**Kick-off memo: 3D video microscope for eye surgery**

Eye surgeons spend whole days bent over eyepieces, and their necks suffer. Our hospital customers want to operate on cataract, retina and cornea from a screen. We will build a wheeled, floor-standing stereo video microscope with a foot control and a 3D monitor.

- **Volume and cost:** 100 a year. Build cost €32,000 each; one-off tooling €40,000 at most.
- **Picture:** 200 mm from front window to eye, which hands and instruments need. A close field of 25 mm or less, a wide one of 35 mm or more, and a wide-angle view of the retina. Anything close to the eye must give way if touched.
- **Position:** eyes 0.85 to 1.3 m above the floor and 1.3 m from the stand's upright. After draping, the head must still travel 150 mm towards or away from the stand without being touched.
- **By foot:** centre the picture over 60 x 40 mm and focus over 40 mm.
- **Safety:** the head rises 100 mm within 5 s. If power fails, nothing sinks and staff can clear the patient by hand. No drift on a floor sloping 2°.
- **Payload:** 1 kg of drapes and accessories.
- **Transport:** through a door 2.1 m high and 1.1 m wide; 260 kg at most for everything.
- **Supply:** 230 V, 340 W at most in all.
- **Standards:** IEC 60601-1. Foot-operated parts bear 1,350 N. No unit tips when pushed 1.5 m up with 15 % of its weight, or 150 N if less.
- **Hygiene:** spills and daily disinfectant. Undraped parts that the surgeon handles must stand steam at 134 °C.
- **Given monitor:** 31 inch, 746 x 464 mm, 11.5 kg, VESA 200 x 200 with M6.

---

**What hangs out over the patient**

I budget 5.5 kg for head, hanger and stage, 1 kg for drapes, 4.5 kg for the arm and 9 kg for the boom. These 20 kg act about 0.9 m out: 20 x 9.81 x 0.9 = 177 N m on the upright. All masses here are estimates.

**Height: a column and an arm**

An arm alone could cover 450 mm of height. With 520 mm links it would swing ±25.6° and carry the head 520 x (1 - cos 25.6°) = 51 mm sideways, out of the picture. A column lifts straight, but mine gives 10 mm/s and needs 10 s for the 100 mm escape. I use both: the column sets the height, with the arm lowered for eyes below 1.06 m, and the arm clears the patient at 520 x 3° x π/180 = 27 mm/s.

The column is three nested aluminium extrusions, moving 250 mm in each of two stages. Fully raised, the guides stay 1.0 m apart; one 500 mm stage would leave 0.76 m. A 3 N m worm gearmotor turns a telescopic 4 mm-lead screw. At 30 % efficiency that is 3 x 2π / 0.004 x 0.3 = 1,400 N at the first stage and 700 N at the boom. About 30 kg moves there, 300 N, plus friction. The threads lock themselves, so no brake is needed. Acetal guides run on the tubes, and adjustable gibs take up the extrusions' tolerance.

**Travel after draping: a telescopic boom**

A carriage on a fixed rail would also give the travel, but the parked boom would stay 200 mm longer, with open rails above the wound. Square tubes of 70, 60 and 50 mm close the mechanism in. The elbow lies 664 to 864 mm from the swing axis. A flat motor fits inside the boom's root; its gear gives 1.8 N m. I estimate 1.73 N m in the worst pose, which is a thin margin.

**Joints moved by hand**

Swing and elbow each turn on two 32005 tapered bearings on hollow shafts. The elbow carries (4.5 x 0.305 + 6.5 x 0.617) x 9.81 = 53 N m. Its shaft, 25 mm outside and 16 inside, sees a nominal 41 MPa from this, low for 42CrMo4. Spring-loaded phenolic pads give 7.5 N m of drag each. The swing has two: 15 N m against 177 x sin 2° = 6 N m. The elbow has one, against 1.8 N m. Clamping levers lock both joints.

**An arm that does not need balancing**

A spring-balanced arm would be out by 1 x 9.81 x 0.52 = 5 N m whenever the accessories change, just above an eye. I use a parallelogram that keeps the head upright, with a self-locking 1,500 N actuator on its diagonal. The lever is 44 mm at level and 37 mm at +25°, so the actuator gives 65 and 56 N m. The load needs 45 and 41 N m. A 600 N gas spring helps upwards.

**Moving the picture**

Crossed plates on miniature rails travel 80 x 50 mm, driven by 28 mm steppers with 50 N each. About 5 kg on a 2° slope needs 2 N. The whole optical bench moves 50 mm for focus; it weighs under 1 kg, so 10 N against 60. A bellows closes the stage's floor over the patient.

Below the stage, a bowed hanger leaves the head free to tilt ±45° by hand. Friction holds about 2.5 N m; the 1 kg payload at the window needs 9.81 x 0.087 x sin 45° = 0.6 N m. At hanger and head a cross pin and a nut keep the joint together, and either is enough alone.

**Two fields through one objective**

One f 260 objective serves both channels, 24 mm apart. Separate objectives would have to be aimed at each other and refocused as a pair. With f 40 imaging lenses the scale is 40 / 260 = 0.154. Telescopes of 1.6 x and 0.8 x in a turret put 20 and 40 mm on the sensor's 4.9 mm diagonal. A zoom would add moving lenses in two matched channels; two fixed powers serve the cost aim. At the turret, its motor gives 0.15 N m against about 2.5 N x 18 mm = 0.045 N m from its detent.

**The lens close to the eye**

The retina viewer hangs on a light rod that slides up 20 mm if the eye touches the lens. After 3 mm a sensor stops lift and arm from going down. The viewer folds aside by hand. Rod, tip and lenses pull out for steam, and so do the tilt knobs.

**One cable along column, boom and arm**

An 8 mm robot cable passes 16 mm bores, wide enough for its 15 mm plug. Along the boom it rolls in a 40 mm radius loop, 5 cable diameters. The elbow's ±150° is spread over an estimated 1.27 m of loose cable: 150 / 1.27 = 118° a metre. A coil round the elbow would be shorter but would wind much tighter.

**Standing still**

With the boom swung 60° sideways, the centre of mass moves 20 x 0.9 / 165 = 0.109 m. The push test then needs 150 x 1.5 / (165 x 9.81) = 0.139 m to the tipping edge, and the castors alone must give it, because nothing forces staff to lower the feet first. Castors 260 mm to each side, under a smaller and lighter plate, would leave about 110 mm where 150 is needed. Mine stand 305 mm to each side and 315 mm to front and rear. With the wheels swivelled inwards, 305 - 35 - 109 = 161 mm remains.

The base plate grows with them to 540 x 602 mm, so the front lock shaft stays close to its edge. A shoe that steps there lands on the plate, 38 mm above the shaft's sleeve. Two outriggers with screw-down feet raise the 161 mm to about 210. Their pads make the base 914 mm wide.

One pedal locks all four castors. Under 1,350 N at the tread's far edge its 9.5 mm plate sees 1,350 x 54 / 479 = 152 MPa at the neck, in S355. Its tail stops against the base plate and spares the shafts the torque.

The monitor gets its own stand, because the surgeon must face it wherever the microscope stands. It overhangs to one side, so steel weights sit on the other. The push test needs 0.15 x 1.5 = 0.225 m to its tipping edge. A base of 565 x 560 mm would have an estimated 227 mm, which is too close for an estimate. Mine is 615 x 610 mm, with the castors 25 mm further out on every side: 227 + 25 = 252 mm.

**Shapes for 100 a year**

Injection moulds for the large covers would use up the tooling money. I form them from 3 mm ABS sheet with generous radii, and glue blocks behind for the screws. Small housings are printed in PA12 without tools. Frames, shelves and links are laser-cut and bent; joints and optical plates are milled from 6061; the joints' shafts are turned. Castors, drives, optics, power supplies, foot switch and tilt mount are bought.

**Building and servicing it**

The base comes first, then the column, built round its screw. Cabinet shelves slide in as a unit from the front. The boom is built round its own screw and hung in its clevis; arm, stage and hanger follow. The head is aligned on a bench and hung last. Front panel and rear door give access to the electronics. The column has no hatch and must come out whole for repair.

**Check against the brief**

- Working distance: met, 200 mm at mid-focus. Fields: met by calculation, 20 and 40 mm.
- Retina view that gives way: provided, 20 mm; contact force to be tested.
- Eye height: met, 0.76 to 1.06 + 0.50 = 1.56 m, with the arm at or below level. Reach: met, 1.42 m at the 0.85 m height and 1.47 m with the arm level.
- Travel after draping: 200 mm, met in stroke; not shown in force, as the motor's 4 % margin rests on an estimate. It must be tested in the worst pose, and a stronger gearmotor chosen if it stalls.
- Picture and focus by foot: met, 80 x 50 mm and 50 mm.
- Escape: met by calculation, under 4 s from any required eye height, because the column sets the upper heights. The controller keeps the arm at or below level until it has to clear the patient.
- Power failure: the screws hold. Staff fold the viewer, unlock the arm and swing it aside; to be tried under drapes.
- 2° slope: met by calculation.
- Payload: 1 kg is in every sum that carries the head.
- Door: met, about 1.92 m high and 0.95 m wide when parked. The monitor stand goes through edgewise.
- Mass: 249 kg estimated, with the monitor stand's weights and both wide bases, 11 kg within the 260, but only by 4 %; to be weighed. If it is over, ballast must go and the push test be worked out again.
- Power: (108 + 47 + 110) / 0.85 = 312 W of the 340, at an assumed efficiency. Below 265 / 340 = 78 % it would miss, so the supplies' data must confirm it.
- Foot load: met by calculation for the lock pedal on its stop; missed with the castors jammed short of it, where 1,350 x 0.1 = 135 N m twists the 11 mm lock shaft at about 540 MPa, past its yield. The pedal needs a sprung link to the shaft, then a test; the load is also to be confirmed for the bought foot switch and the monitor stand's castor brakes.
- Push test: met by calculation, to be tested on both units. The microscope has 161 mm to its edge where 139 is needed, even with the feet left up; the monitor stand has 252 where 225 is needed.
- Spills: the top cover has a seal round the column and a cable gland; to be tested. Disinfectant: not shown; it can craze ABS, so covers and paint must be tried with the hospitals' agents. Steam: to be tested on the knobs and on the viewer's rod, tip and lenses; the rest of the viewer stays on the head and must be draped.
- IEC 60601-1: open beyond foot load and push test; insulation, leakage current and the 10° transport tilt must be worked out and tested.
- Cost: not costed, so both limits stay open until parts and tooling are quoted. Formed covers, tool-free prints, bought units and two fixed fields serve it.
- Also open: shake in the boom's sliding fits, and the arm's clearance under the boom, estimated at 1.7 mm. Both need a sum of tolerances and sag; if the arm can touch, its relief must be deeper.

design.py (build123d, millimetres) builds the pieces and their assembly, and ends with product, the parts list, where each made piece names the folder of its shop programs. Its other words: bodies: what moves as one, the first standing still; joins: how the copies of a body hold; joints: a tree, each at 0 in the pose drawn; stops: copies that meet at the end of a range; loops: pins that close a linkage; couples: gears, screws, belts and cables; followers: pushed along until they touch; cables: drawn only; order: each copy with the way it comes from, and how far; show: about six seconds of the product at work; beside: lies by the product; bends: pressed aside as the other moves; yearly: how many are made in a year; spec: the ratings, loads, sizes and flows of such a product; drives: what moves each axis; tools: tool points with their payload. Part 1 of 7:

FILE: design.py
"""Stereo video microscope for eye surgery: floor stand, boom, arm, XY stage and head, with pedal and monitor stand."""

import math
from functools import cache

from build123d import *


UP, DOWN, LEFT, RIGHT, FRONT, BACK = (0, 0, 1), (0, 0, -1), (-1, 0, 0), (1, 0, 0), (0, -1, 0), (0, 1, 0)
ORIGIN = (0, 0, 0)
CUT = Mode.SUBTRACT
PITCH = {1.6: 0.35, 2: 0.4, 2.5: 0.45, 3: 0.5, 4: 0.7, 5: 0.8, 6: 1, 8: 1.25, 10: 1.5, 12: 1.75, 16: 2}
CLEAR = {1.6: 1.8, 2: 2.4, 2.2: 2.6, 2.5: 2.9, 2.9: 3.4, 3: 3.4, 3.5: 4.2, 4: 4.5, 5: 5.5, 6: 6.6, 8: 9, 10: 11, 12: 13.5}
HEAD_D = {1.6: 3.2, 2: 3.8, 2.2: 4.2, 2.5: 4.5, 2.9: 5.5, 3: 5.5, 3.5: 6.6, 4: 7, 5: 8.5, 6: 10, 8: 13, 10: 16}
BUTTON_D = {3: 5.7, 4: 7.6, 5: 9.5, 6: 10.5, 8: 14}
SUNK_HEAD = 2.24
CLINCH = {3: (4.2, 6.3, 1.5), 4: (5.4, 7.9, 2), 8: (10.5, 12.7, 5.5)}  # shank, body and height of self-clinching nuts
EDGE, PRESS = 0.5, 0.03  # chamfer, and interference of bearing seats

# Sheet and plate gauges
GA18, GA16, GA14, GA11 = 1.21, 1.52, 1.9, 3.04
PLATE_5, PLATE_6, PLATE_8, PLATE_10, PLATE_13, PLATE_16, PLATE_19 = 4.76, 6.35, 7.94, 9.53, 12.7, 15.88, 19.05

# Base
DECK = 194
DECK_SIZE = (540, 602)
CASTOR_X, CASTOR_Y, WHEEL_D, TRAIL = 305, 315, 100, 35  # wide enough for the push test with the feet up
STEM_D, STEM_FOOT, STEM_TOP = 44, 122, DECK - PLATE_16 - PLATE_13
FOOT_X, FOOT_Y, FOOT_D, FOOT_STUD, STAR_HUB = 417, -465, 80, 207, 14
OUTRIGGER = math.hypot(FOOT_X - CASTOR_X, FOOT_Y + CASTOR_Y)
OUTRIGGER_TAIL, BUSH_SPIGOT, BUSH_DROP = 50, 26, 26
LOCK_Z, LOCK_HEX, LOCK_CRANK, LOCK_X, LOCK_TURN = 145, 11, 20, 190, 25
BALLAST_Y, BALLAST_COUNT = -112, 3

# Cabinet, from the deck
CABINET_W, CABINET_D, CABINET_H, CAP_H = 400, 500, 826, 34
SKIN, SEAM_X, CORNER_R, FLARE, FLARE_H = 3, 170, 40, 22, 150
SHOULDER, SHOULDER_H = 6, 40
BLOCK_H, CATCH_LIP = 31, 1.5
FRAME_X, PANEL_Y, DOOR_Y = CABINET_W / 2 - SKIN - BLOCK_H, -252, 244
FRAME_Y, FRAME_LIP = PANEL_Y + SKIN + BLOCK_H + CATCH_LIP, 30
FASCIA_W, FASCIA_H, FASCIA_Z, FASCIA_T = 220, 60, 652, 8
SHELF_Z, SHELF_Y = (300, 480, FASCIA_Z - GA16), (-210, -4)
RAIL_Z, RAIL_W, RAIL_T = (768, 824), 296, 14
KEYPAD_X, KEYPAD_L = -98, 160
CRADLE_Y, CRADLE_PLAY = (22, 58), 0.5
SCREEN_W, SCREEN_H, SCREEN_T, SCREEN_LEAN = 266, 214, 18, 62
BEAM_L, BEAM_Y = 320, (-226, -156)
FAN_AT, FAN_W, FAN_HOLES, FAN_T = [(-60, 720), (60, 720)], 80, 71.5, 25
SINK_TOP, SINK_FAN_W, SINK_FAN_HOLES, SINK_FAN_T = 28, 60, 50, 10  # a fan blows down into the video processor's heat sink
INLET_AT, EARTH_AT, HDMI_AT, STOP_AT = (-112, 110), (10, 110), (0, 600), (150, 16)
FRAME_STUD_AT, DOOR_STUD_AT, STOP_BODY = (200, 130), (-50, 110), 26
GLAND_AT, GLAND_H, SEAL_W, SEAL_T = (0, -120), 22, 8, 3  # the top is closed against spills
SUPPLY_X, SUPPLY_SIZE = 62, (100, 180, 44)
MOTION_BOARD, HEAD_BOARD, KEY_BOARD, BOARD_T, STANDOFF = (200, 130), (78, 76), (34, 116), 1.6, 8

# Plugs, on their boards
MOTION_PLUGS = {"supply": (-80, 54), "left fan": (-64, 54), "pedal": (-46, 54), "keypad": (-22, 54), "link": (-4, 54), "power": (14, 54), "receiver": (30, 54),
                "extension": (56, 54), "right fan": (74, 54), "lift switch": (85, 54), "stop": (6, 34), "trunk": (44, 34), "lift": (81, 34)}
HEAD_PLUGS = {"lead": (-12, -34.5), "contact sensor": (-24.5, -34.5), "lamp": (26, -34.5), "focus sensor": (-24.5, 34.5), "turret": (-16.5, 34.5),
              "turret sensor": (2, 34.5), "focus": (22, 34.5)}
KEY_PLUG_AT = (0, -50.4)

# Column, from the deck, about the spindle
COLUMN_Y, COLUMN_WALL, FOOT_T = 112, 4, 15
OUTER_TUBE, MID_TUBE, INNER_TUBE, DUCT = (176, 148), (146, 108), (124, 86), 28
OUTER_TOP, MID_TOP, INNER_TOP, COLLAR_T, GUIDE_T = 1418, 1548, 1840, 10, 15
MID_PLATE_Z, INNER_PLATE_Z, WORM_H, LIFT_BLOCK_T = 200, 322, 52, 20
LIFT_DOWN, LIFT_UP, LIFT_LEAD = 65, 185, 4  # each of two stages
GUIDE_PLAY = 0.3  # a side, for the tolerance of the extrusions; gibs in the collars take it up
GIB, GIB_X, BACKING_PLAY = (10, 4), (55, 42), 1
TRUNK_WAY = 16  # the least bore on the trunk's way, for the 15 mm round plug at its far end
DUCT_ENTRY_X = 60  # the hole by which the cables enter the duct
BOX_SIZE, BOX_Z = (134, 32, 204), 1276

# Boom, about the swing axis at the tubes' height
SWING_Y, BOOM_Z, BOOM_REACH = 24, 1994, 814
BOOM_TUBES, BOOM_WALL, BOOM_R = (70, 60, 50), 3, 6
BOOM_ENDS = ((48, 386), (214, 585), (351, 776))
ROOT_Z, ROOT_R, ROOT_STEP, ROOT_SPIGOT, BOX_FLOOR = (-121, 23), 29, 32, 98, -136
LUG_T, LUG_R, CLEVIS_W, CLEVIS_Y = 16, 30, 100, (30, COLUMN_Y - INNER_TUBE[1] / 2 - SWING_Y)
DRIVE_T, PISTON_T, PISTON_SPIGOT, LINER_L, LINER_PLAY = 20, 14, 22, 16, 0.1
LINER_SCREW, DOG_POINT = (5, 6), (3.5, 1.25)  # ISO 4028 set screw and its short dog point
REACH_IN, REACH_OUT, REACH_LEAD = 75, 25, 3  # each of two stages
GROMMET_Z, CABLE_SLOT, SLOT_W, BOX_HATCH = -58, (686, 732), 21, (250, 356)
SPIGOT_SHIM = 0.5  # peeled to suit each tube
PARK_Z, PARK_PIN, PARK_STROKE, PARK_THREAD = -25, 6, 4.5, 15  # the elbow's parking pin
LEVER_STUD, LEVER_L, LEVER_TURN, SWING_LOCK_R, LOCK_WASHER = 8, (63, 44), 60, 40, (8.4, 16, 2)  # hand locks of swing and elbow
TAPER, SHIM = (25, 47, 15), 0.5  # 32005 bearing, and the shim that sets its preload
REACH_BEARING = (12, 24, 6)  # 6901
REACH_MOTOR_SIZE, REACH_GEAR, REACH_POCKET = (43, 28), (36, 34), (45, 65)  # diameters and lengths
SWING_END = math.degrees(math.pi / 2 + math.atan2(CLEVIS_Y[0], CLEVIS_W / 2) - math.acos(LUG_R / math.hypot(CLEVIS_W / 2, CLEVIS_Y[0]))
                         - math.atan2(BOOM_TUBES[0] / 2, ROOT_STEP) + math.acos(LUG_R / math.hypot(BOOM_TUBES[0] / 2, ROOT_STEP)))

# The trunk along the boom: a stiff tube on the boom's end runs through the cable box's grommet, and rolls a loop inside
TRUNK_D, TRUNK_TUBE_D, TRUNK_TUBE_Y, TRUNK_TUBE_ENDS = 8, 18, -50, (305, 679)
GROMMET_W, GROMMET_RIM, GROMMET_LIPS, GROMMET_BORE, GROMMET_PLAY = 26, 2.5, (2, 4), 19, 0.2
TUBE_SOCKET, TUBE_LIP, TUBE_SLIT, TUBE_BLOCK, TUBE_EAR, TUBE_SCREW_X, SHOE_SINK = 11, 3, 5, 12, 17, 12.5, 4  # the clamps at the tube's ends
P_CLIP_R, P_CLIP_W, P_CLIP_TAB, P_CLIP_HOLE, P_CLIP_SQUEEZE = 6, 9, 1, 13, 0.4
LOOP_R, LOOP_Z, LOOP_CLIP_Z, FEED_X, FEED_Y = 40, 205, (240, 292), -26, -72
TROUGH_Y, TROUGH_Z, TROUGH_W, TROUGH_H, TROUGH_WALL, TROUGH_FLOOR, TROUGH_PEG = BOX_FLOOR + GA16, (90, 230), 11, 60, 2, 3, 4
LOOP_Y = [TROUGH_Y + TROUGH_FLOOR + TRUNK_D / 2 + rise for rise in (0, 2 * LOOP_R)]
RISE_R, RISE_TOP, ELBOW_BEND = 40, 12, 32  # its bends into the end tube and the elbow shaft

# Elbow and arm, about the elbow axis at the upper pin's height
ARM_Z, ELBOW_R, ELBOW_Z, ELBOW_FLOOR = 1927, 36, (33, 97), 51
KNUCKLE_D, KNUCKLE_Z, LOWER_RACE, ELBOW_RANGE = 56, (-59, 17), -49, (-240, 60)
PARK_TURN = ELBOW_RANGE[1] - 6  # the arm parks short of its stop, where it clears the boom at every tilt
ELBOW_STOP_R, ELBOW_STOP_ANGLE, ELBOW_REBATE = 28.5, 18, 5  # the stop post: inner radius, angle to each side
PIVOT_X, PIVOT_RISE, LINK_L, LINK_W, LINK_WEB, EAR_R = 45, 44, 520, 60, 15, 11
PIN_D, LUG_W, TIP_X, TIP_D, TILT_RANGE = 12, 50.6, 52, 52, (-35, 25)
LINK_SHIM, PIN_ROOM = 0.5, 4.5  # shims from 0.1 to 1 make up for bend and paint
PIN_GROOVE = LINK_W + LINK_SHIM + 0.1
CROSS_PIN, ACTUATOR_Y, SPRING_Y, EYE_W = 300, -9.5, 14.5, 10
STRUT_L, STRUT_ANGLE = math.hypot(CROSS_PIN, PIVOT_RISE), math.degrees(math.atan2(PIVOT_RISE, CROSS_PIN))
CHEEK_T, SHIELD_DROP, SHIELD_X = 9, 15, (25, 405)
RELIEF_X, RELIEF_DEPTH, RELIEF_R, RELIEF_BLEND = 76, 8, 40, 20  # where the raised and folded arm passes under the boom
BUSH, BUSH_FLANGE = (12, 14, 5), 1

# XY stage, from the top of its frame
STAGE_DROP, HOOD, HOOD_WALL = 84, (164, 144, 76), 3
X_TRAVEL, Y_TRAVEL, Z_TRAVEL, STAGE_LEAD, FOCUS_LEAD = 40, 25, 25, 2, 1  # each way
SIZE_9, SIZE_12 = (9, 6.5, 20, 10, 7.5), (12, 8, 27, 13, 10)  # rail guides: width and height of rail and block, and half the block's holes across
STAGE_T, RIB_X, RIB_Z, GUIDE_H = 6, 50, -22, SIZE_9[3]
Y_PLATE_Z = RIB_Z - SIZE_12[3]
X_FACE_Z = Y_PLATE_Z - STAGE_T - GUIDE_H
HANGER_Y, X_RAIL_Y, X_SCREW_Y, X_NUT_X = -15, 13.5, 24, -15
Y_SCREW_Z, X_SCREW_Z, Y_MOTOR_Y, X_MOTOR_X = -20.5, -55.5, 32, 44
CARRIAGE_Z, BOSS_Z, STEPPER, STEPPER_HOLES = -67, -75, 28, 23
BOSS_D, BELLOWS_T, BELLOWS_WALLS = 36, 0.4, 10
FLOOR_WINDOW = (BOSS_D + 2 * X_TRAVEL + 16, BOSS_D + 2 * Y_TRAVEL + 10)

# Hanger, from its shaft's thrust face
FLANGE_T, HANGER_BAR, HANGER_R, HANGER_TURN = 7, (16, 30), 32, 135
HANGER_PIN_R, STOP_PIN, HANGER_SPRING_L, HANGER_CAP_T, THRUST_T = 21, 5, 4, 8, 2
LOCK_PIN, PIN_SPIGOT, PIN_BEYOND, SAFETY_NUT = 3, 8, 3, 6  # a pinned collar and its nut: the spigot ends so far past the pin's middle
ANGLE_RING, ANGLE_SENSOR, ANGLE_AT = (21, 30, 2), (6, FLANGE_T), (-13.5, 0)
HANGER_DROP, HANGER_BOW, HANGER_FORK = 284, 186, 96
HANGER_PATH = [(18, -9), (-72, -9), (-HANGER_BOW, -86), (-HANGER_BOW, -183), (-HANGER_FORK, -239), (-HANGER_FORK, -HANGER_DROP - 21)]

# Head, about the tilt axis
HEAD_SIZE, HEAD_R, HEAD_Z, HEAD_WALL, SOLE_T = (86, 92), 12, (-54, 88), 2.5, 16
TRUNNION_D, TILT_END, TILT_PIN_R, KNOB_D, KNOB_X = 34, 45, 13, 80, (-109, 76)
OPTIC_Y, STEREO, WINDOW_D, RING_D, RING_H = -8, 24, 44, 62, 17
WORKING_DISTANCE = 200  # from the window ring to the cornea, at the middle of the focus
HUB, HUB_WEB, HUB_PIN_Z, HUB_RING_Z, KNOB_BORE, KNOB_SLOT = (24.3, 23), (4, 12.5), 8, 15, 24.5, (3.4, 34)
TRUNNION_GROOVE, KNOB_DISH = (31, 14, 17), (39, 58, 3)
CHASSIS_X, CHASSIS_Y, CHASSIS_WALL, CHASSIS_TOP = 39, (-32, 40), 6, 50
Z_RAIL_X, Z_SCREW, BENCH_Z, DECK_Z, LOWER_DECK_T = -6, (19, 19), -17, (11, 19), 10
MODULE, TURRET_TEETH, PINION_TEETH, TURRET_Z, GEAR_W, PINION_AT = 0.5, 88, 20, (-6, 8), 5, 135
GEAR_CENTRES, BACKLASH = MODULE * (TURRET_TEETH + PINION_TEETH) / 2, 0.05
PINION_SHAFT, PINION_HUB = 3, (8, TURRET_Z[1] - GEAR_W - 5, TURRET_Z[1] - GEAR_W)
LAMP_Z, LAMP_D = HEAD_Z[0] - SOLE_T / 2, 11
SPLITTER, TRAP_Y, TRAP_FLOOR = (34, 15), (-43, -28), 1

# Wide-angle viewer, from the head's sole
VIEWER_AT = (-26, 28)
VIEWER_REACH = math.hypot(VIEWER_AT[0], VIEWER_AT[1] - OPTIC_Y)  # along its x, to the optical axis
SHOE_T, FOLD_Z, FOLD_X, FOLD_HALF, VIEWER_BLOCK_Z = 7, -18, (-9, 7), 7, -60
FOLD_WASHER, FOLD_CHEEK, FOLD_SPRING_L, FOLD_STOP_R, FOLD_DETENT_R, FOLD_DETENT_D = 1, 7, 2, 25, 14, 3
GUIDE_X, GUIDE_END, VIEWER_YIELD, BALL_BUSH = 13, -95, 20, (5, 10, 29)
ROD_Z, VIEWER_SET, HOLDER_DROP, HOLDER_TURN, LENS_OUT, LENS_UNDER, STAND_OFF = (-30, -155), 40, 28, 240, 13, 2, 4
# The tip is drawn at the foot of its rod, where the retina's image lies at focus +4 (128 D) and +12 (60 D).
# Slid up by VIEWER_SET, the lens folds in STAND_OFF over a sharp cornea even at the top of the focus.
HOLDER_AT = (VIEWER_REACH - LENS_OUT, HOLDER_DROP + LENS_UNDER + STAND_OFF + Z_TRAVEL - VIEWER_SET - RING_H - WORKING_DISTANCE)

# Pedal and monitor stand
PEDAL_SIZE, PEDAL_RAKE = (360, 220, 52), 4.5
STAND_SIZE, STAND_LEG, STAND_NOTCH, STAND_Z, STAND_TOP = (615, 610), 76, (185, 125), 99, 99 + PLATE_19 + BLOCK_H + SKIN
STAND_CASTOR, STAND_WHEEL, STAND_TRAIL, POST_Y = [size / 2 - 21 for size in STAND_SIZE], 90, 25, 60
PLATE_INSET, LIGHT_LEG, STAND_WINDOW = 6, 52, ((-245, -67), (-88, 148))  # the monitor's side of the plate is only a frame
WEIGHT_INSET, WEIGHT_NEAR, WEIGHT_COUNT, KEEL_END = 15, 93, 3, 192
STAND_CAP, STAND_CAP_AT = (14, 18, 1.5), [(size - STAND_LEG) / 2 for size in STAND_SIZE]  # hole, head and its height
POSTS = ((80, 130, 645), (72, 500, 1092), (64, 950, 1460))
POST_WALL, POST_HEAD, POST_HEAD_Z = 3.6, (104, 84), (1395, 1560)
NUT_BAR, NUT_BAR_HOLES, NUT_BAR_DROP, POST_STEPS = (16, 110), 40, 70, 2  # each tube can be set lower by two pitches of its screws
POST_FIT, BRICK_AT, BRICK_SIZE, STAND_LEADS = 0.8, (sum(STAND_WINDOW[0]) / 2, -45), (170, 70, 38), (9, -15)
D_SOCKET, D_FLANGE, D_HOLES = (24, 28), (26, 31, 2), (9.5, 12)  # D-series panel socket: hole and depth, flange, two M3 on a diagonal
POST_GROMMET = (28, 24, 7.8, 2)  # an HDMI plug, 22.4 across its corners, passes
TILTER_DEPTH, TILTER_AXIS, MONITOR_TILT, TILTER_PIN_R = 45, 22, 12, 9
MONITOR_SIZE, MONITOR_AT, VESA = (746, 464, 60), (-435, 1406), 200

# Frames of the assemblies
HERE = Location()
LYING = Rot(90, 0, 0)
FLIP = Rot(180, 0, 0)
HALF_TURN = (HERE, Rot(0, 0, 180))
BASE = Pos(0, 0, DECK)
COLUMN = BASE * Pos(0, COLUMN_Y, 0)
BOOM = Pos(0, SWING_Y, BOOM_Z)
TUBES = BOOM * LYING
ARM = Pos(0, SWING_Y - BOOM_REACH, ARM_Z)
UPPER_LINK = ARM * Pos(PIVOT_X, 0, 0)
LOWER_LINK = ARM * Pos(PIVOT_X, 0, -PIVOT_RISE) * FLIP
TIP = ARM * Pos(PIVOT_X + LINK_L + TIP_X, 0, 0)
STAGE = TIP * Pos(0, 0, -STAGE_DROP)
HANGER = STAGE * Pos(0, HANGER_Y, BOSS_Z - FLANGE_T - THRUST_T)
HEAD = HANGER * Pos(0, 0, -HANGER_DROP)
OPTIC = HEAD * Pos(0, OPTIC_Y, 0)
VIEWER_IN_HEAD = Pos(*VIEWER_AT, HEAD_Z[0] - SOLE_T) * Rot(0, 0, math.degrees(math.atan2(OPTIC_Y - VIEWER_AT[1], -VIEWER_AT[0])))
VIEWER = HEAD * VIEWER_IN_HEAD
SCREEN_IN_BASE = Pos(0, -186, CABINET_H + CAP_H + 5) * Rot(SCREEN_LEAN, 0, 0)
SCREEN = BASE * SCREEN_IN_BASE
KEYPAD_IN_BASE = Pos(KEYPAD_X, PANEL_Y - RAIL_T - 5, 756) * LYING
KEYPAD = BASE * KEYPAD_IN_BASE
PEDAL = Pos(76, -1022, 0) * Rot(0, 0, 128)
STAND = Pos(2088, 350, 0)


# Features that many pieces share


def grid(xs, ys, zs):
    return [(x, y, z) for x in xs for y in ys for z in zs]


def both(size, middle=0):
    return (middle - size, middle + size)


def polar(r, angle, z=0, about=(0, 0)):
    return (about[0] + r * math.cos(math.radians(angle)), about[1] + r * math.sin(math.radians(angle)), z)


def along(point, way):
    return Plane(origin=point, z_dir=way).location


def slab(x, y, z, r=0, axis="z", mode=Mode.ADD):
    """A block, its edges along the axis rounded. Each size is (from, to), or a width about the middle."""
    spans = [s if isinstance(s, tuple) else both(s / 2) for s in (x, y, z)]
    k = "xyz".index(axis)
    u, v, w = spans[(k + 1) % 3], spans[(k + 2) % 3], spans[k]
    plane = (Plane.YZ, Plane.ZX, Plane.XY)[k].offset(w[0])
    with BuildSketch(plane) as outline:
        with Locations((sum(u) / 2, sum(v) / 2)):
            RectangleRounded(u[1] - u[0], v[1] - v[0], r) if r else Rectangle(u[1] - u[0], v[1] - v[0])
    extrude(outline.sketch, w[1] - w[0], dir=plane.z_dir, mode=mode)


def boss(d, length, points=(ORIGIN,), way=UP, mode=Mode.ADD):
    with Locations(*[along(p, way) for p in points]):
        Cylinder(d / 2, length, align=(Align.CENTER, Align.CENTER, Align.MIN), mode=mode)


def disc(d, z0, z1, at=(0, 0), mode=Mode.ADD):
    boss(d, z1 - z0, [(*at, z0)], UP, mode)


def outline_of(points, plane=Plane.XY):
    """A closed outline through (u, v) or (u, v, corner radius)."""
    face = Face(Wire.make_polygon([p[:2] for p in points]))
    for u, v, r in (p for p in points if len(p) > 2):
        face = face.fillet_2d(r, [face.vertices().sort_by_distance((u, v, 0))[0]])
    return face.moved(plane.location)


def prism(points, plane, start, end, mode=Mode.ADD):
    extrude(outline_of(points, plane.offset(start)), end - start, dir=plane.z_dir, mode=mode)


def spun(profile, places=(HERE,), mode=Mode.ADD):
    """A body of revolution from (diameter, z) or (diameter, z, corner radius), at each place."""
    body = Solid.revolve(outline_of([(p[0] / 2, *p[1:]) for p in profile], Plane.XZ), 360, Axis.Z)
    add([body.moved(place) for place in places], mode=mode)


def stepped(steps, bore=0, edge=EDGE):
    """A turned body from steps (diameter, from, to), every outside corner chamfered."""
    profile = []
    for k, (d, z0, z1) in enumerate(steps):
        free = [not 0 <= n < len(steps) or steps[n][0] < d - 2 * edge - 0.1 for n in (k - 1, k + 1)]
        profile += [(d - 2 * edge, z0), (d, z0 + edge)] if free[0] and edge else [(d, z0)]
        profile += [(d, z1 - edge), (d - 2 * edge, z1)] if free[1] and edge else [(d, z1)]
    low, high = steps[0][1], steps[-1][2]
    inside = [(bore + 2 * edge, high), (bore, high - edge), (bore, low + edge), (bore + 2 * edge, low)] if bore and edge else [(bore, high), (bore, low)]
    spun(profile + inside)


def hole(d, depth, points, way=DOWN, lead=0.0, point=False):
    """Holes that go in along way, with a lead-in chamfer; point: they end in the drill's cone."""
    mouth = [(d + 2 * lead, 0), (d, lead)] if lead else [(d, 0)]
    spun([(0, 0), *mouth, (d, depth), (0, depth + 0.3 * d * point)], [along(p, way) for p in points], CUT)


def tapped(d, length, point, way):
    """A blind thread for a stud that goes in so far, and the tap drill's run-out."""
    hole(d, length + 1.5 * PITCH[d], [point], way)
    hole(d - PITCH[d], length + 3.5 * PITCH[d], [point], way, point=True)


def stop_groove(plane, r, pin, start, end, depth):
    """The arc in which a stop pin runs from one angle to the other."""
    play = math.degrees(0.25 / r)
    with BuildSketch(plane) as groove:
        with BuildLine(mode=Mode.PRIVATE) as path:
            CenterArc((0, 0), r, start + play, end - start - 2 * play)
        SlotArc(path.edge(), pin + 0.5)
    extrude(groove.sketch, depth, dir=-plane.z_dir, mode=CUT)


def sector(inner, outer, start, end):
    """A piece of a ring, from one angle to the other."""
    arcs = [Edge.make_three_point_arc(*[polar(r, a) for a in (start, (start + end) / 2, end)]) for r in (inner, outer)]
    return Face(Wire([arcs[1], Edge.make_line(arcs[1] @ 1, arcs[0] @ 1), arcs[0], Edge.make_line(arcs[0] @ 0, arcs[1] @ 0)]))


def flange(start, end, out, up, t, r, leg, angle=90):
    """A bend and the leg after it. start and end lie where the sheet's inner face stops; it runs on along out and bends toward up."""
    plane = Plane(origin=start, x_dir=out, z_dir=Vector(out).cross(Vector(up)))
    run = Vector(polar(leg, angle))
    inner, outer = ([Vector(polar(radius, a - 90, 0, (0, r))) for a in (0, angle / 2, angle)] for radius in (r, r + t))
    with BuildSketch(plane) as section:
        with BuildLine():
            ThreePointArc(*inner)
            ThreePointArc(*outer)
            Line(inner[0], outer[0])
            Polyline(inner[2], inner[2] + run, outer[2] + run, outer[2])
        make_face()
    width = Vector(end) - Vector(start)
    extrude(section.sketch, width.length, dir=width.normalized())


def hexagon(flats, z0, z1, plane=Plane.XY, mode=Mode.ADD):
    with BuildSketch(plane.offset(z0)) as section:
        RegularPolygon(flats / 2, 6, major_radius=False)
    extrude(section.sketch, z1 - z0, dir=plane.z_dir, mode=mode)


def lobes(d, count, scoop, z0, z1):
    """Finger scoops round a knob's rim."""
    boss(2 * scoop, z1 - z0, [polar(d / 2 + 0.68 * scoop, 360 * (k + 0.5) / count, z0) for k in range(count)], UP, CUT)


def teeth(count, z0, z1):
    """Involute spur teeth, 20 degrees, one tooth centred on +x."""
    pitch_r, pressure = MODULE * count / 2, math.radians(20)
    base_r, root_r, tip_r = pitch_r * math.cos(pressure), pitch_r - 1.25 * MODULE, pitch_r + MODULE

    def half(r):
        roll = math.acos(min(base_r / r, 1))
        return math.degrees((math.pi * MODULE / 2 - BACKLASH) / 2 / pitch_r + math.tan(pressure) - pressure - math.tan(roll) + roll)

    edges = []
    for k in range(count):
        rise, fall = ([polar(r, 360 * k / count + side * half(r), z0) for r in (root_r, pitch_r, tip_r)] for side in (-1, 1))
        gap = polar(root_r, 360 * (k + 1) / count - half(root_r), z0)
        edges += [Edge.make_three_point_arc(*rise), Edge.make_line(rise[2], fall[2]), Edge.make_three_point_arc(*fall[::-1]), Edge.make_line(fall[0], gap)]
    extrude(Face(Wire(edges)), z1 - z0, dir=UP)


# Screws: each set names its seats once, and the pieces take their holes from it

STANDARD = {"Cap": "ISO4762 M", "Button": "ISO7380 M", "Sunk": "ISO10642 M", "Pan": "ISO7045 M", "Set": "ISO4026 M", "Tapping": "TAPPING "}
SCREW_SETS = []


class Screws:
    """Screws of one size. seats: under the heads; way: where they come from; grip: what they pass before the thread;
    repeat: turns of the pattern within the piece; frames: where the piece stands."""

    def __init__(self, kind, d, length, seats, way, grip, frames, body="frame", repeat=(HERE,)):
        self.kind, self.d, self.length, self.grip, self.body = kind, d, length, grip, body
        self.local = [turn * along(seat, way) for turn in repeat for seat in seats]
        self.places = [frame * p for frame in (frames if isinstance(frames, list) else [frames]) for p in self.local]
        self.name = f"{kind} screw {'' if kind == 'Tapping' else 'M'}{d}x{length}"
        before = sum(len(s.places) for s in SCREW_SETS if s.name == self.name)
        self.copies = [f"{self.name}-{before + k + 1}" for k in range(len(self.places))]
        SCREW_SETS.append(self)

    def clear(self, sink=0, into=HERE):
        """Clearance holes, countersunk or counterbored for the heads."""
        wide, top = CLEAR[self.d], SUNK_HEAD * self.d
        if self.kind == "Sunk":
            head = [(0, 0), (top, 0), (wide, (wide - top) / 2)]
        else:
            head = [(0, sink), (HEAD_D[self.d] + 1, sink), (HEAD_D[self.d] + 1, 0), (wide, 0)] if sink else [(0, 0), (wide, 0)]
        spun([*head, (wide, -self.grip), (0, -self.grip)], [into * p for p in self.local], CUT)

    def tap(self, through=0, into=HERE):
        """Tapped holes: right through a wall, or blind with the tap drill's run-out."""
        if through:
            end = [(self.d, -self.grip - through), (0, -self.grip - through)]
        else:
            core, thread = self.d - PITCH[self.d], self.length + 1.5 * PITCH[self.d]
            floor = thread + 2 * PITCH[self.d]
            end = [(self.d, -thread), (core, -thread), (core, -floor), (0, -floor - 0.3 * core)]
        spun([(0, -self.grip), (self.d, -self.grip), *end], [into * p for p in self.local], CUT)

    def clinch(self, t, into=HERE):
        """Holes in a sheet for self-clinching nuts."""
        wide, far = CLINCH[self.d][0], -self.grip - t
        spun([(0, -self.grip), (wide, -self.grip), (wide, far), (0, far)], [into * p for p in self.local], CUT)

    def pilot(self, into=HERE):
        """Pilot holes for thread-forming screws."""
        core, floor = round(0.78 * self.d, 1), -self.length - 1
        spun([(0, -self.grip), (core, -self.grip), (core, floor), (0, floor)], [into * p for p in self.local], CUT)


@cache
def make_screw(kind, d, length):
    tip = [(d, 0.1 * d - length), (0.8 * d, -length), (0, -length)]
    with BuildPart() as screw:
        if kind == "Cap":
            top = d
            spun([(0, top), (HEAD_D[d] - 0.2 * d, top), (HEAD_D[d], 0.9 * d), (HEAD_D[d], 0), (d, 0), *tip])
        elif kind == "Button":
            top = 0.55 * d
            spun([(0, top), (0.85 * d, top), (0.9 * BUTTON_D[d], 0.22 * d), (BUTTON_D[d], 0.08 * d), (BUTTON_D[d], 0), (d, 0), *tip])
        elif kind == "Sunk":
            top = 0
            spun([(0, 0), (SUNK_HEAD * d, 0), (d, (1 - SUNK_HEAD) * d / 2), *tip])
        elif kind == "Set":
            top = 0
            spun([(0, 0), (d, 0), *tip])
        elif kind == "Dog":
            top, shoulder = 0, DOG_POINT[1] - length
            spun([(0, 0), (d, 0), (d, shoulder), (DOG_POINT[0], shoulder), (DOG_POINT[0], -length), (0, -length)])
        else:
            top = 0.8 * d
            point = [(d, 0.8 * d - length), (0.2 * d, -length), (0, -length)] if kind == "Tapping" else tip
            spun([(0, top), (1.25 * d, top), (HEAD_D[d], 0.45 * d), (HEAD_D[d], 0), (d, 0), *point])
        if kind in ("Pan", "Tapping"):
            slab(d, 0.2 * d, (top - 0.45 * d, top), mode=CUT)
            slab(0.2 * d, d, (top - 0.45 * d, top), mode=CUT)
        else:
            hexagon({"Cap": 0.8, "Set": 0.5, "Dog": 0.5}.get(kind, 0.62) * d, top - 0.4 * d, top, mode=CUT)
    return screw.part


def fitted(name):
    return [place * make_screw(s.kind, s.d, s.length) for s in SCREW_SETS if s.name == name for place in s.places]


@cache
def make_ring(bore, outside, height):
    """A washer, spacer, bearing ring or stack of disc springs."""
    with BuildPart() as ring:
        stepped([(outside, 0, height)], bore, 0)
    return ring.part


@cache
def make_nut(d, flats, height, insert=0):
    """insert: the height over a nylon insert."""
    with BuildPart() as nut:
        hexagon(flats, 0, height)
        if insert:
            spun([(d, height), (flats - 0.4, height), (flats - 1.4, insert), (d, insert)])
        disc(d, 0, height, mode=CUT)
    return nut.part


@cache
def make_clinch_nut(d):
    shank, body, height = CLINCH[d]
    with BuildPart() as nut:
        stepped([(shank, -0.9, 0), (body, 0, height)], d, 0)
    return nut.part


@cache
def make_round(d, height, edge=0.0):
    """A dowel, lens, window or key cap."""
    with BuildPart() as plain:
        stepped([(d, 0, height)], 0, edge)
    return plain.part


@cache
def make_shoulder_screw(d, length, thread):
    with BuildPart() as screw:
        stepped([(thread, -length - thread - 1, -length), (d - 0.02, -length, 0), (d + 3, 0, 2.5)], 0, 0)
        hexagon(d / 2, 1, 2.5, mode=CUT)
    return screw.part


# Base

CASTORS = [Pos(x, y, 0) for y in both(CASTOR_Y) for x in both(CASTOR_X)]
OUTRIGGERS = [Pos(s * CASTOR_X, -CASTOR_Y, STEM_TOP) * Rot(0, 0, math.degrees(math.atan2(FOOT_Y + CASTOR_Y, s * (FOOT_X - CASTOR_X)))) for s in (-1, 1)]
FEET = [Pos(x, FOOT_Y, 0) for x in both(FOOT_X)]
LOCK_SHAFTS = [Pos(0, y, LOCK_Z) for y in both(CASTOR_Y)]
BALLAST = [BASE * Pos(0, 0, k * PLATE_19) for k in range(BALLAST_COUNT)]
CAM_PIN_R = 9

castor_screws = Screws("Sunk", 12, 40, grid(both(CASTOR_X), [CASTOR_Y], [0]), UP, PLATE_16 + PLATE_13, BASE)
outrigger_screws = Screws("Button", 8, 25, [(-OUTRIGGER_TAIL, 0, 0)], DOWN, PLATE_13, OUTRIGGERS)
ballast_screws = Screws("Cap", 10, 70, grid(both(90), [BALLAST_Y], [BALLAST_COUNT * PLATE_19]), UP, BALLAST_COUNT * PLATE_19, BASE)
column_screws = Screws("Cap", 10, 30, grid(both(108), (-87, -37, 13, 63), [FOOT_T]), UP, FOOT_T, COLUMN)
frame_screws = Screws("Cap", 6, 12, grid(both(FRAME_X - 18), (-160, 20, 190), [GA14]), UP, GA14, BASE)
crank_screws = [Screws("Set", 4, 6, [(LOCK_X + PLATE_6 / 2, 0, -LOCK_HEX / 2 - 6)], DOWN, 0, at, body) for at, body in zip(LOCK_SHAFTS, ("front lock", "rear lock"))]
sleeve_screws = [Screws("Set", 4, 6, [(0, 0, -LOCK_HEX / 2 - 6)], DOWN, 0, at, body) for at, body in zip(LOCK_SHAFTS, ("front lock", "rear lock"))]
PEDAL_X, FOOT_NECK = STEM_D / 2 - CASTOR_X + 1, 32
PEDAL_HUB, PEDAL_TAIL, TREAD_W, TREAD_Y, TREAD_Z = 15.5, 68, 50, (50, 100), -4
FOOT_TRAVEL = (STEM_TOP + PLATE_13 + STAR_HUB - FOOT_STUD, STEM_TOP - BUSH_DROP - FOOT_NECK)  # below the castors, and above the floor
lock_pedal_screw = Screws("Set", 4, 10, [(PEDAL_X + PLATE_10 / 2, 0, -PEDAL_HUB)], DOWN, 0, LOCK_SHAFTS[1], "rear lock")
LINK_PINS = [at * along((LOCK_X - 6, 0, LOCK_CRANK), LEFT) for at in LOCK_SHAFTS]
SHAFT_PIN_L, SHAFT_PIN_X = 20, -PEDAL_X - LOCK_PIN / 2  # cross pins keep the lock shafts between the castors; at the rear left the pedal does
SHAFT_PINS = [LOCK_SHAFTS[k] * Pos(side * SHAFT_PIN_X, 0, -SHAFT_PIN_L / 2) for k, side in ((0, -1), (0, 1), (1, 1))]


def make_base_plate():
    with BuildPart() as plate:
        with BuildSketch(Plane.XY.offset(-PLATE_16)) as outline:
            Rectangle(*DECK_SIZE)
            for x, y, _ in grid(both(CASTOR_X), both(CASTOR_Y), [0]):
                SlotCenterPoint((x - math.copysign(60, x), y - math.copysign(60, y)), (x, y), 68)
            fillet([v for v in outline.vertices() if min(abs(abs(v.X) - DECK_SIZE[0] / 2), abs(abs(v.Y) - DECK_SIZE[1] / 2)) < 0.01], 90)
        extrude(amount=PLATE_16)
        hole(CLEAR[12], PLATE_16, grid(both(CASTOR_X), [-CASTOR_Y], [0]))
        castor_screws.clear()
        for at in OUTRIGGERS:
            outrigger_screws.tap(PLATE_16, BASE.inverse() * at)
        ballast_screws.tap(PLATE_16)
        column_screws.tap(PLATE_16, Pos(0, COLUMN_Y, 0))
        frame_screws.tap(PLATE_16)
        panel_screws.clear()
    return plate.part


def make_ballast():
    with BuildPart() as plate:
        slab(260, both(98, BALLAST_Y), (0, PLATE_19), 12)
        ballast_screws.clear()
    return plate.part


def make_outrigger():
    with BuildPart() as bar:
        with BuildSketch():
            SlotCenterPoint(((OUTRIGGER - OUTRIGGER_TAIL) / 2, 0), (OUTRIGGER, 0), 50)
        extrude(amount=PLATE_13)
        hole(CLEAR[12], PLATE_13, [ORIGIN], UP)
        hole(BUSH_SPIGOT - 2, PLATE_13, [(OUTRIGGER, 0, 0)], UP, EDGE)
        outrigger_screws.clear()
    return bar.part


def make_castor_spacer():
    with BuildPart() as ring:
        stepped([(STEM_D, 0, PLATE_13)], CLEAR[12])
    return ring.part


def make_castor_bolt():
    with BuildPart() as bolt:
        spun([(0, -40), (9.6, -40), (12, -38.8), (12, 0), (35, 0), (36, 0.5), (36, 16, 30), (20, 40, 10), (0, 40)])
        hole(6.1, 40, [(0, 20, 9)], FRONT)  # for a tommy bar
    return bolt.part


def make_foot_bush():
    with BuildPart() as bush:
        stepped([(38, -BUSH_DROP, 0), (BUSH_SPIGOT - 1.95, 0, PLATE_13 - 0.2)], 16)
    return bush.part


def make_levelling_foot():
    with BuildPart() as foot:
        spun([(0, 0), (FOOT_D, 0), (FOOT_D, 8, 4), (36, 22, 8), (28, FOOT_NECK), (16, FOOT_NECK), (16, FOOT_STUD), (0, FOOT_STUD)])
    return foot.part


def make_star_knob():
    with BuildPart() as knob:
        spun([(16, -STAR_HUB), (34, -STAR_HUB), (34, 1 - STAR_HUB), (64, 3 - STAR_HUB, 3), (64, 5, 6), (0, 6), (0, 0), (16, 0)])
        lobes(64, 7, 10, -STAR_HUB, 6)
    return knob.part


def make_castor_stem():
    with BuildPart() as stem:
        stepped([(20, STEM_FOOT - 20, STEM_FOOT - 16), (16, STEM_FOOT - 16, STEM_FOOT), (STEM_D, STEM_FOOT, STEM_TOP)], 0, 0)
        hole(12, 12.2, [(0, 0, STEM_TOP)])
        hole(15.2, STEM_D, [(-STEM_D / 2, 0, LOCK_Z)], RIGHT)
        stop_groove(Plane((8.1, 0, LOCK_Z), DOWN, RIGHT), CAM_PIN_R, 4, 0, LOCK_TURN, 16.2)
    return stem.part


def make_castor_cam():
    with BuildPart() as cam:
        boss(15, STEM_D - 4, [(2 - STEM_D / 2, 0, 0)], RIGHT)
        boss(4, 16, [(-8, 0, -CAM_PIN_R)], RIGHT)
        hexagon(LOCK_HEX + 0.05, -STEM_D / 2, STEM_D / 2, Plane.YZ, CUT)
    return cam.part


def make_castor_fork():
    with BuildPart() as fork:
        boss(WHEEL_D - 8, 24, [(-12, -TRAIL, WHEEL_D / 2)], RIGHT)
        slab(24, (-TRAIL, 22), (WHEEL_D / 2, WHEEL_D + 2), 6)
        spun([(0, WHEEL_D + 0.5), (62, WHEEL_D + 0.5), (52, STEM_FOOT - 0.1, 5), (0, STEM_FOOT - 0.1)])
        disc(16.1, STEM_FOOT - 20, STEM_FOOT, mode=CUT)
        disc(20.2, STEM_FOOT - 20.1, STEM_FOOT - 15.9, mode=CUT)
        hole(12.1, 24, [(-12, -TRAIL, WHEEL_D / 2)], RIGHT)
    return fork.part


@cache
def make_twin_wheel(d):
    with BuildPart() as wheels:
        tyre = [(12, 12.2), (d, 12.2, 4), (d, 35, 7), (0.74 * d, 35), (0.74 * d, 32), (0, 32)]
        spun([*tyre, *[(p[0], -p[1], *p[2:]) for p in tyre[::-1]]])
    return wheels.part


@cache
def make_hub_cap(d):
    with BuildPart() as cap:
        spun([(0, 32), (0.74 * d, 32), (0.74 * d, 35.5), (0.55 * d, 37.5), (0, 38)])
    return cap.part


def make_lock_shaft():
    with BuildPart() as shaft:
        hexagon(LOCK_HEX, -CASTOR_X - STEM_D / 2, CASTOR_X + STEM_D / 2, Plane.YZ)
        hole(LOCK_PIN - 0.02, LOCK_HEX, grid(both(SHAFT_PIN_X), [0], [LOCK_HEX / 2]))
    return shaft.part


def make_lock_sleeve():
    with BuildPart() as sleeve:
        boss(22, 2 * LOCK_X - 16, [(8 - LOCK_X, 0, 0)], RIGHT)
        hole(13, 2 * LOCK_X, [(-LOCK_X, 0, 0)], RIGHT)
        sleeve_screws[0].tap(7)
    return sleeve.part


def make_lock_crank():
    with BuildPart() as crank:
        prism([(-13, -11.5, 5), (13, -11.5, 5), (8, LOCK_CRANK + 8, 6), (-8, LOCK_CRANK + 8, 6)], Plane.YZ, LOCK_X, LOCK_X + PLATE_6)
        hexagon(LOCK_HEX + 0.3, LOCK_X, LOCK_X + PLATE_6, Plane.YZ, CUT)
        hole(5, PLATE_6, [(LOCK_X, 0, LOCK_CRANK)], RIGHT)
        crank_screws[0].tap(7)
    return crank.part


def make_lock_link():
    with BuildPart() as link:
        with BuildSketch(Plane.YZ):
            SlotCenterToCenter(2 * CASTOR_Y, 18)
        extrude(amount=PLATE_5)
        hole(6.1, PLATE_5, grid([0], both(CASTOR_Y), [0]), RIGHT)
    return link.part


def make_lock_pedal():
    """A flat lever beside the castor, loaded in its own plane. Trodden down, its tail stops under the base plate and spares shaft and cams."""
    stop, hub, (near, far) = DECK - PLATE_16 - LOCK_Z, PEDAL_HUB, TREAD_Y
    with BuildPart() as pedal:
        prism([(-16, -hub, 10), (20, -hub, 30), (near, TREAD_Z - 18, 30), (far, TREAD_Z - 12, 5), (far, TREAD_Z), (near - 4, TREAD_Z, 6), (12, hub + 2, 20), (-30, hub + 2, 20),
               (14 - PEDAL_TAIL, stop, 3), (-PEDAL_TAIL, stop, 2), (-PEDAL_TAIL, stop - 18, 12)], Plane.YZ, PEDAL_X, PEDAL_X + PLATE_10)
        hexagon(LOCK_HEX + 0.3, PEDAL_X, PEDAL_X + PLATE_10, Plane.YZ, CUT)
        lock_pedal_screw.tap(11)
    return pedal.part


def make_lock_tread():
    with BuildPart() as tread:
        slab(both(TREAD_W / 2, PEDAL_X + PLATE_10 / 2), TREAD_Y, (TREAD_Z, TREAD_Z + PLATE_5), 8)
    return tread.part


# Cabinet

CAP_TOP = CABINET_H + CAP_H
SHELVES = [BASE * Pos(0, 0, z) for z in SHELF_Z]
SIDES = [BASE * turn for turn in HALF_TURN]
SHELF_MID = sum(SHELF_Y) / 2
SUPPLIES = [SHELVES[0] * Pos(x, SHELF_MID, 0) for x in both(SUPPLY_X)]
MOTION = SHELVES[1] * Pos(0, SHELF_MID, STANDOFF - GA14)
CONTROLLER_Y = (PANEL_Y + 2, -20)
VIDEO = SHELVES[2] * Pos(0, SHELF_MID - 14, STANDOFF)
FASCIA = BASE * Pos(0, CONTROLLER_Y[0], FASCIA_Z + FASCIA_H / 2) * LYING
FASCIA_KEYS = grid((0, 42, 88), [16], [0]) + grid((0, 42), [-8], [0])
POWER_AT, SOCKETS_AT = (88, -8, 0), grid((-92, -40), [-4], [0])
FANS = [BASE * along((x, DOOR_Y, z), FRONT) for x, z in FAN_AT]
KEYS, KEY_TOP = grid(both(10), (-36, -13, 10, 33, 56), [0]), 8 + BOARD_T + 5.3
COLUMN_FRONT = COLUMN_Y - OUTER_TUBE[1] / 2 - DUCT
DOOR_OUT = DOOR_Y + GA14

shelf_screws = Screws("Button", 4, 6, grid([FRAME_X], both(70, SHELF_MID), [-14]), RIGHT, GA14, SHELVES, repeat=(HERE, Pos(0, 2 * SHELF_MID, 0) * HALF_TURN[1]))
supply_screws = Screws("Cap", 4, 6, grid(both(40), both(70), [-GA14]), DOWN, GA14, SUPPLIES)
motion_screws = Screws("Cap", 3, 6, grid((5 - MOTION_BOARD[0] / 2, -34, 40, MOTION_BOARD[0] / 2 - 5), both(MOTION_BOARD[1] / 2 - 5), [BOARD_T]), UP, BOARD_T, MOTION)
video_screws = Screws("Cap", 3, 6, grid(both(78), both(78), [BOARD_T]), UP, BOARD_T, VIDEO)
sink_fan_screws = Screws("Cap", 3, 16, [(u, u, SINK_TOP + SINK_FAN_T) for u in both(SINK_FAN_HOLES / 2)], UP, SINK_FAN_T, VIDEO)
tray_screws = Screws("Button", 3, 6, grid(both(100), both(30, SHELF_MID), [-GA14]), DOWN, GA14, SHELVES[2])
fascia_screws = Screws("Button", 3, 8, grid((-66, 20, 66), [CONTROLLER_Y[0] + FASCIA_T / 2], [0]), DOWN, GA16, SHELVES[2])
lid_screws = Screws("Button", 3, 5, grid([FASCIA_W / 2 + GA16], both(80, -130), [FASCIA_H - 12]), RIGHT, GA16, SHELVES[2], repeat=(HERE, Pos(0, -260, 0) * HALF_TURN[1]))
side_screws = Screws("Cap", 4, 12, grid([FRAME_X - GA14], both(198), (220, 770)), LEFT, GA14, BASE, repeat=HALF_TURN)
panel_screws = Screws("Cap", 5, 30, grid(both(100), [PANEL_Y + SKIN + 12], [-PLATE_16]), DOWN, PLATE_16, BASE)
cap_screws = Screws("Cap", 4, 12, grid(both(FRAME_X - 18), (60, 170), [CABINET_H - GA14]), DOWN, GA14, BASE)
door_screws = Screws("Button", 4, 8, grid(both(FRAME_X - 18), [DOOR_OUT], (60, 413, 766)), BACK, GA14, BASE)

fan_screws = Screws("Button", 4, 35, [(x + u, DOOR_OUT, z + u) for x, z in FAN_AT for u in both(FAN_HOLES / 2)], BACK, GA14 + FAN_T, BASE)
inlet_screws = Screws("Button", 3, 8, grid(both(20, INLET_AT[0]), [DOOR_OUT + 3], [INLET_AT[1]]), BACK, 3, BASE)
hdmi_screws = Screws("Button", 3, 8, grid(both(58, HDMI_AT[0]), [DOOR_OUT + 3], [HDMI_AT[1]]), BACK, 3, BASE)
rail_screws = Screws("Tapping", 3.5, 13, grid((-120, 0, 120), [PANEL_Y + SKIN], [sum(RAIL_Z) / 2]), BACK, SKIN, BASE)
cradle_screws = Screws("Tapping", 2.9, 9.5, grid(both(12), [40], [-3]), UP, 2, KEYPAD)
keypad_screws = Screws("Tapping", 2.9, 13, [(0, 70, 3), *grid(both(11), [-68], [3])], DOWN, 7, KEYPAD, "keypad")
key_board_screws = Screws("Tapping", 2.2, 6.5, grid([0], (-44, -2, 46), [8 + BOARD_T]), UP, BOARD_T, KEYPAD, "keypad")
screen_screws = Screws("Tapping", 3.5, 13, grid(both(37.5), both(37.5, 80), [-GA11]), DOWN, GA11, SCREEN)
BRACKET_Y = (-232, SCREEN_IN_BASE.position.Y - 5 / math.tan(math.radians(SCREEN_LEAN)))
bracket_screws = Screws("Button", 5, 16, grid(both(32), [BRACKET_Y[0] + 14], [CAP_TOP + GA11]), UP, GA11 + SKIN, BASE)
beam_screws = Screws("Cap", 5, 12, grid(both(FRAME_X - 18), both(12, BEAM_Y[1] - 24), [CABINET_H - GA14]), DOWN, GA14, BASE)
box_screws = Screws("Cap", 4, 8, grid(both(50), [COLUMN_FRONT - 3], both(80, BOX_Z)), FRONT, 3, BASE)
box_lid_screws = Screws("Tapping", 2.9, 9.5, grid(both(45), [COLUMN_FRONT - 14], [BOX_Z - BOX_SIZE[2] / 2]), DOWN, 3, BASE)
CATCH_SEATS = grid(both(FRAME_X - 19), [FRAME_Y + GA14], (420, 745))  # the front panel snaps on here, and two screws from below lock it
CATCHES = [BASE * along(p, FRONT) for p in CATCH_SEATS]
PANEL_STUDS = [at * Pos(0, 0, GA14 + CATCH_LIP) * FLIP for at in CATCHES]
EARTH_STUDS = [BASE * along((-FRAME_X, *FRAME_STUD_AT), RIGHT), BASE * along((DOOR_STUD_AT[0], DOOR_OUT, DOOR_STUD_AT[1]), FRONT)]
SIDE_BLOCKS, CAP_BLOCKS = ([p * Pos(0, 0, -GA14) for p in s.places] for s in (side_screws, cap_screws))
COVER_BLOCKS = SIDE_BLOCKS + PANEL_STUDS + CAP_BLOCKS


def side_frame(earthed=False):
    """The right-hand frame: a web with two windows, and four flanges."""
    inner, r = FRAME_X - GA14, 2
    bend = GA14 + r
    with BuildPart() as frame:
        slab((inner, FRAME_X), (FRAME_Y + bend, DOOR_Y - bend), (bend, CABINET_H - bend))
        for y, out in ((FRAME_Y + bend, FRONT), (DOOR_Y - bend, BACK)):
            flange((inner, y, 12), (inner, y, CABINET_H - 12), out, LEFT, GA14, r, FRAME_LIP - bend)
        for z, out in ((bend, DOWN), (CABINET_H - bend, UP)):
            flange((inner, FRAME_Y + 14, z), (inner, DOOR_Y - 14, z), out, LEFT, GA14, r, FRAME_LIP - bend)
        for z in ((70, 390), (440, 750)):
            slab((inner, FRAME_X), (10, 170), z, 20, "x", CUT)
        for z in SHELF_Z:
            shelf_screws.clear(into=Pos(0, 0, z))
        for screws in (frame_screws, side_screws, cap_screws, beam_screws):
            screws.clear()
        hole(10, GA14, CATCH_SEATS, FRONT)
        if earthed:
            hole(6, GA14, [(FRAME_X, *FRAME_STUD_AT)], LEFT)
        door_screws.clinch(GA14)
    return frame.part


def make_right_frame():
    return side_frame()


def make_left_frame():
    return mirror(side_frame(earthed=True), Plane.YZ)


def make_shelf():
    half, r = FRAME_X - GA14, 2
    bend = GA14 + r
    with BuildPart() as shelf:
        slab(2 * (half - bend), SHELF_Y, (-GA14, 0))
        for side, out in ((-1, LEFT), (1, RIGHT)):
            flange((side * (half - bend), SHELF_Y[0], -GA14), (side * (half - bend), SHELF_Y[1], -GA14), out, DOWN, GA14, r, 20)
        shelf_screws.clinch(GA14)
        for x in both(SUPPLY_X):
            supply_screws.clear(into=Pos(x, SHELF_MID, 0))
        motion_screws.clinch(GA14, Pos(0, SHELF_MID, 0))
        tray_screws.clear()
        hole(18, GA14, grid(both(FRAME_X - 22), [SHELF_MID + 40], [0]))
    return shelf.part


def make_screen_beam():  # ties the frames together and takes the push on the touchscreen
    with BuildPart() as beam:
        slab(BEAM_L, BEAM_Y, (CABINET_H, CABINET_H + BLOCK_H))
        beam_screws.tap()
        bracket_screws.tap()
    return beam.part


def make_cover_block():
    with BuildPart() as block:
        disc(20, -BLOCK_H, 0)
        stand_cover_screws.tap(into=Pos(0, 0, PLATE_19) * stand_cover_screws.local[0].inverse())
    return block.part


def make_panel_foot():
    with BuildPart() as foot:
        slab(30, 24, (0, 20))
        hole(panel_screws.d, 20, [ORIGIN], UP)
    return foot.part


def make_ball_stud():
    neck = GA14 + CATCH_LIP + 1.5
    with BuildPart() as stud:
        spun([(0, -8), (4, -8), (4, 0), (5, 0), (5, neck), (6.4, neck + 1.2, 1), (6.4, neck + 3, 1.5), (3, neck + 5.5), (0, neck + 5.5)])
    return stud.part


def side_body(wall=0.0, low=1, high=CABINET_H - 1):
    """A side cover's outside, or the room inside it: flaring out to the deck, straight, and drawn in at the shoulder."""
    shoulder = CABINET_H - SHOULDER_H

    def section(z):
        drawn_in = SHOULDER * (max(z - shoulder, 0) / SHOULDER_H) ** 2
        x = CABINET_W / 2 - wall + FLARE * max(1 - z / FLARE_H, 0) ** 2 - drawn_in
        y, deep = CABINET_D / 2 - 7.5 - wall * 0.78, 70 - drawn_in
        return outline_of([(x - deep, -y - deep / 4), (x, -y, CORNER_R - wall), (x, y, CORNER_R - wall), (x - deep, y + deep / 4)], Plane.XY.offset(z))

    with BuildPart() as body:
        loft([section(low + (FLARE_H - low) * k / 5) for k in range(6)])
        extrude(section(FLARE_H), shoulder - FLARE_H, dir=UP)
        loft([section(shoulder + (high - shoulder) * k / 3) for k in range(4)])
    return body.part


def make_side_cover():
    outside, room = side_body(), side_body(SKIN, 0, CABINET_H)
    with BuildPart() as cover:
        add(outside)
        add(room, mode=CUT)
        split(bisect_by=Plane.YZ.offset(SEAM_X))
    return cover.part


def panel_section(wall=0.0):
    x, y = SEAM_X - 6 - 0.7 * wall, PANEL_Y + wall
    return [(-x - 14, y + 40), (-x, y, 12 - wall), (x, y, 12 - wall), (x + 14, y + 40)]


def make_front_panel():
    with BuildPart() as panel:
        prism(panel_section(), Plane.XY, 1, CABINET_H - 1)
        prism(panel_section(SKIN), Plane.XY, 1, CABINET_H - 1, CUT)
        split(bisect_by=Plane.XZ.offset(-PANEL_Y - 14))
        slab(FASCIA_W + 2, (PANEL_Y - 1, PANEL_Y + 10), (FASCIA_Z - 1, FASCIA_Z + FASCIA_H + 1), 2.5, "y", CUT)
        rail_screws.clear()
    return panel.part


def soften(body, low, wall):
    """Rounds the level edges of a formed cover above its rim."""
    fillet([e for e in body.edges() if e.bounding_box().size.Z < 0.01 and e.center().Z > low + 1], 8 - wall)


def cap_body(wall=0.0, low=CABINET_H):
    """The top cover's outside, or the room inside it: a short lip, then a bevel."""
    with BuildPart() as body:
        for z, inset in ((low, (low - CABINET_H) / 10), (CABINET_H + 12 - 0.4 * wall, 1.2), (CAP_TOP - wall, 21 - 0.55 * wall)):
            with BuildSketch(Plane.XY.offset(z)):
                RectangleRounded(CABINET_W - 2 * (SHOULDER + inset + wall), CABINET_D + 12 - 2 * (inset + wall), CORNER_R - inset - wall)
        loft(ruled=True)
        soften(body, low, wall)
    return body.part


def make_top_cover():
    outside, room = cap_body(), cap_body(SKIN, CABINET_H - 1)
    with BuildPart() as cover:
        add(outside)
        add(room, mode=CUT)
        slab(OUTER_TUBE[0] + 2, (COLUMN_FRONT - 1, COLUMN_Y + OUTER_TUBE[1] / 2 + 1), (CABINET_H, CAP_TOP), 7, mode=CUT)
        hole(22.5, SKIN, [(*STOP_AT, CAP_TOP)])
        hole(12.2, SKIN, [(*GLAND_AT, CAP_TOP)])
        bracket_screws.clear()
    return cover.part


def make_gland():
    with BuildPart() as gland:
        spun([(0, -8), (12, -8), (12, 7), (16.7, 7), (16.7, 16, 4), (12, GLAND_H), (0, GLAND_H)])
        hexagon(15, 0, 3.5)
        hexagon(15, 5.5, 7)
        hole(5, GLAND_H + 8, [(0, 0, GLAND_H)])
    return gland.part
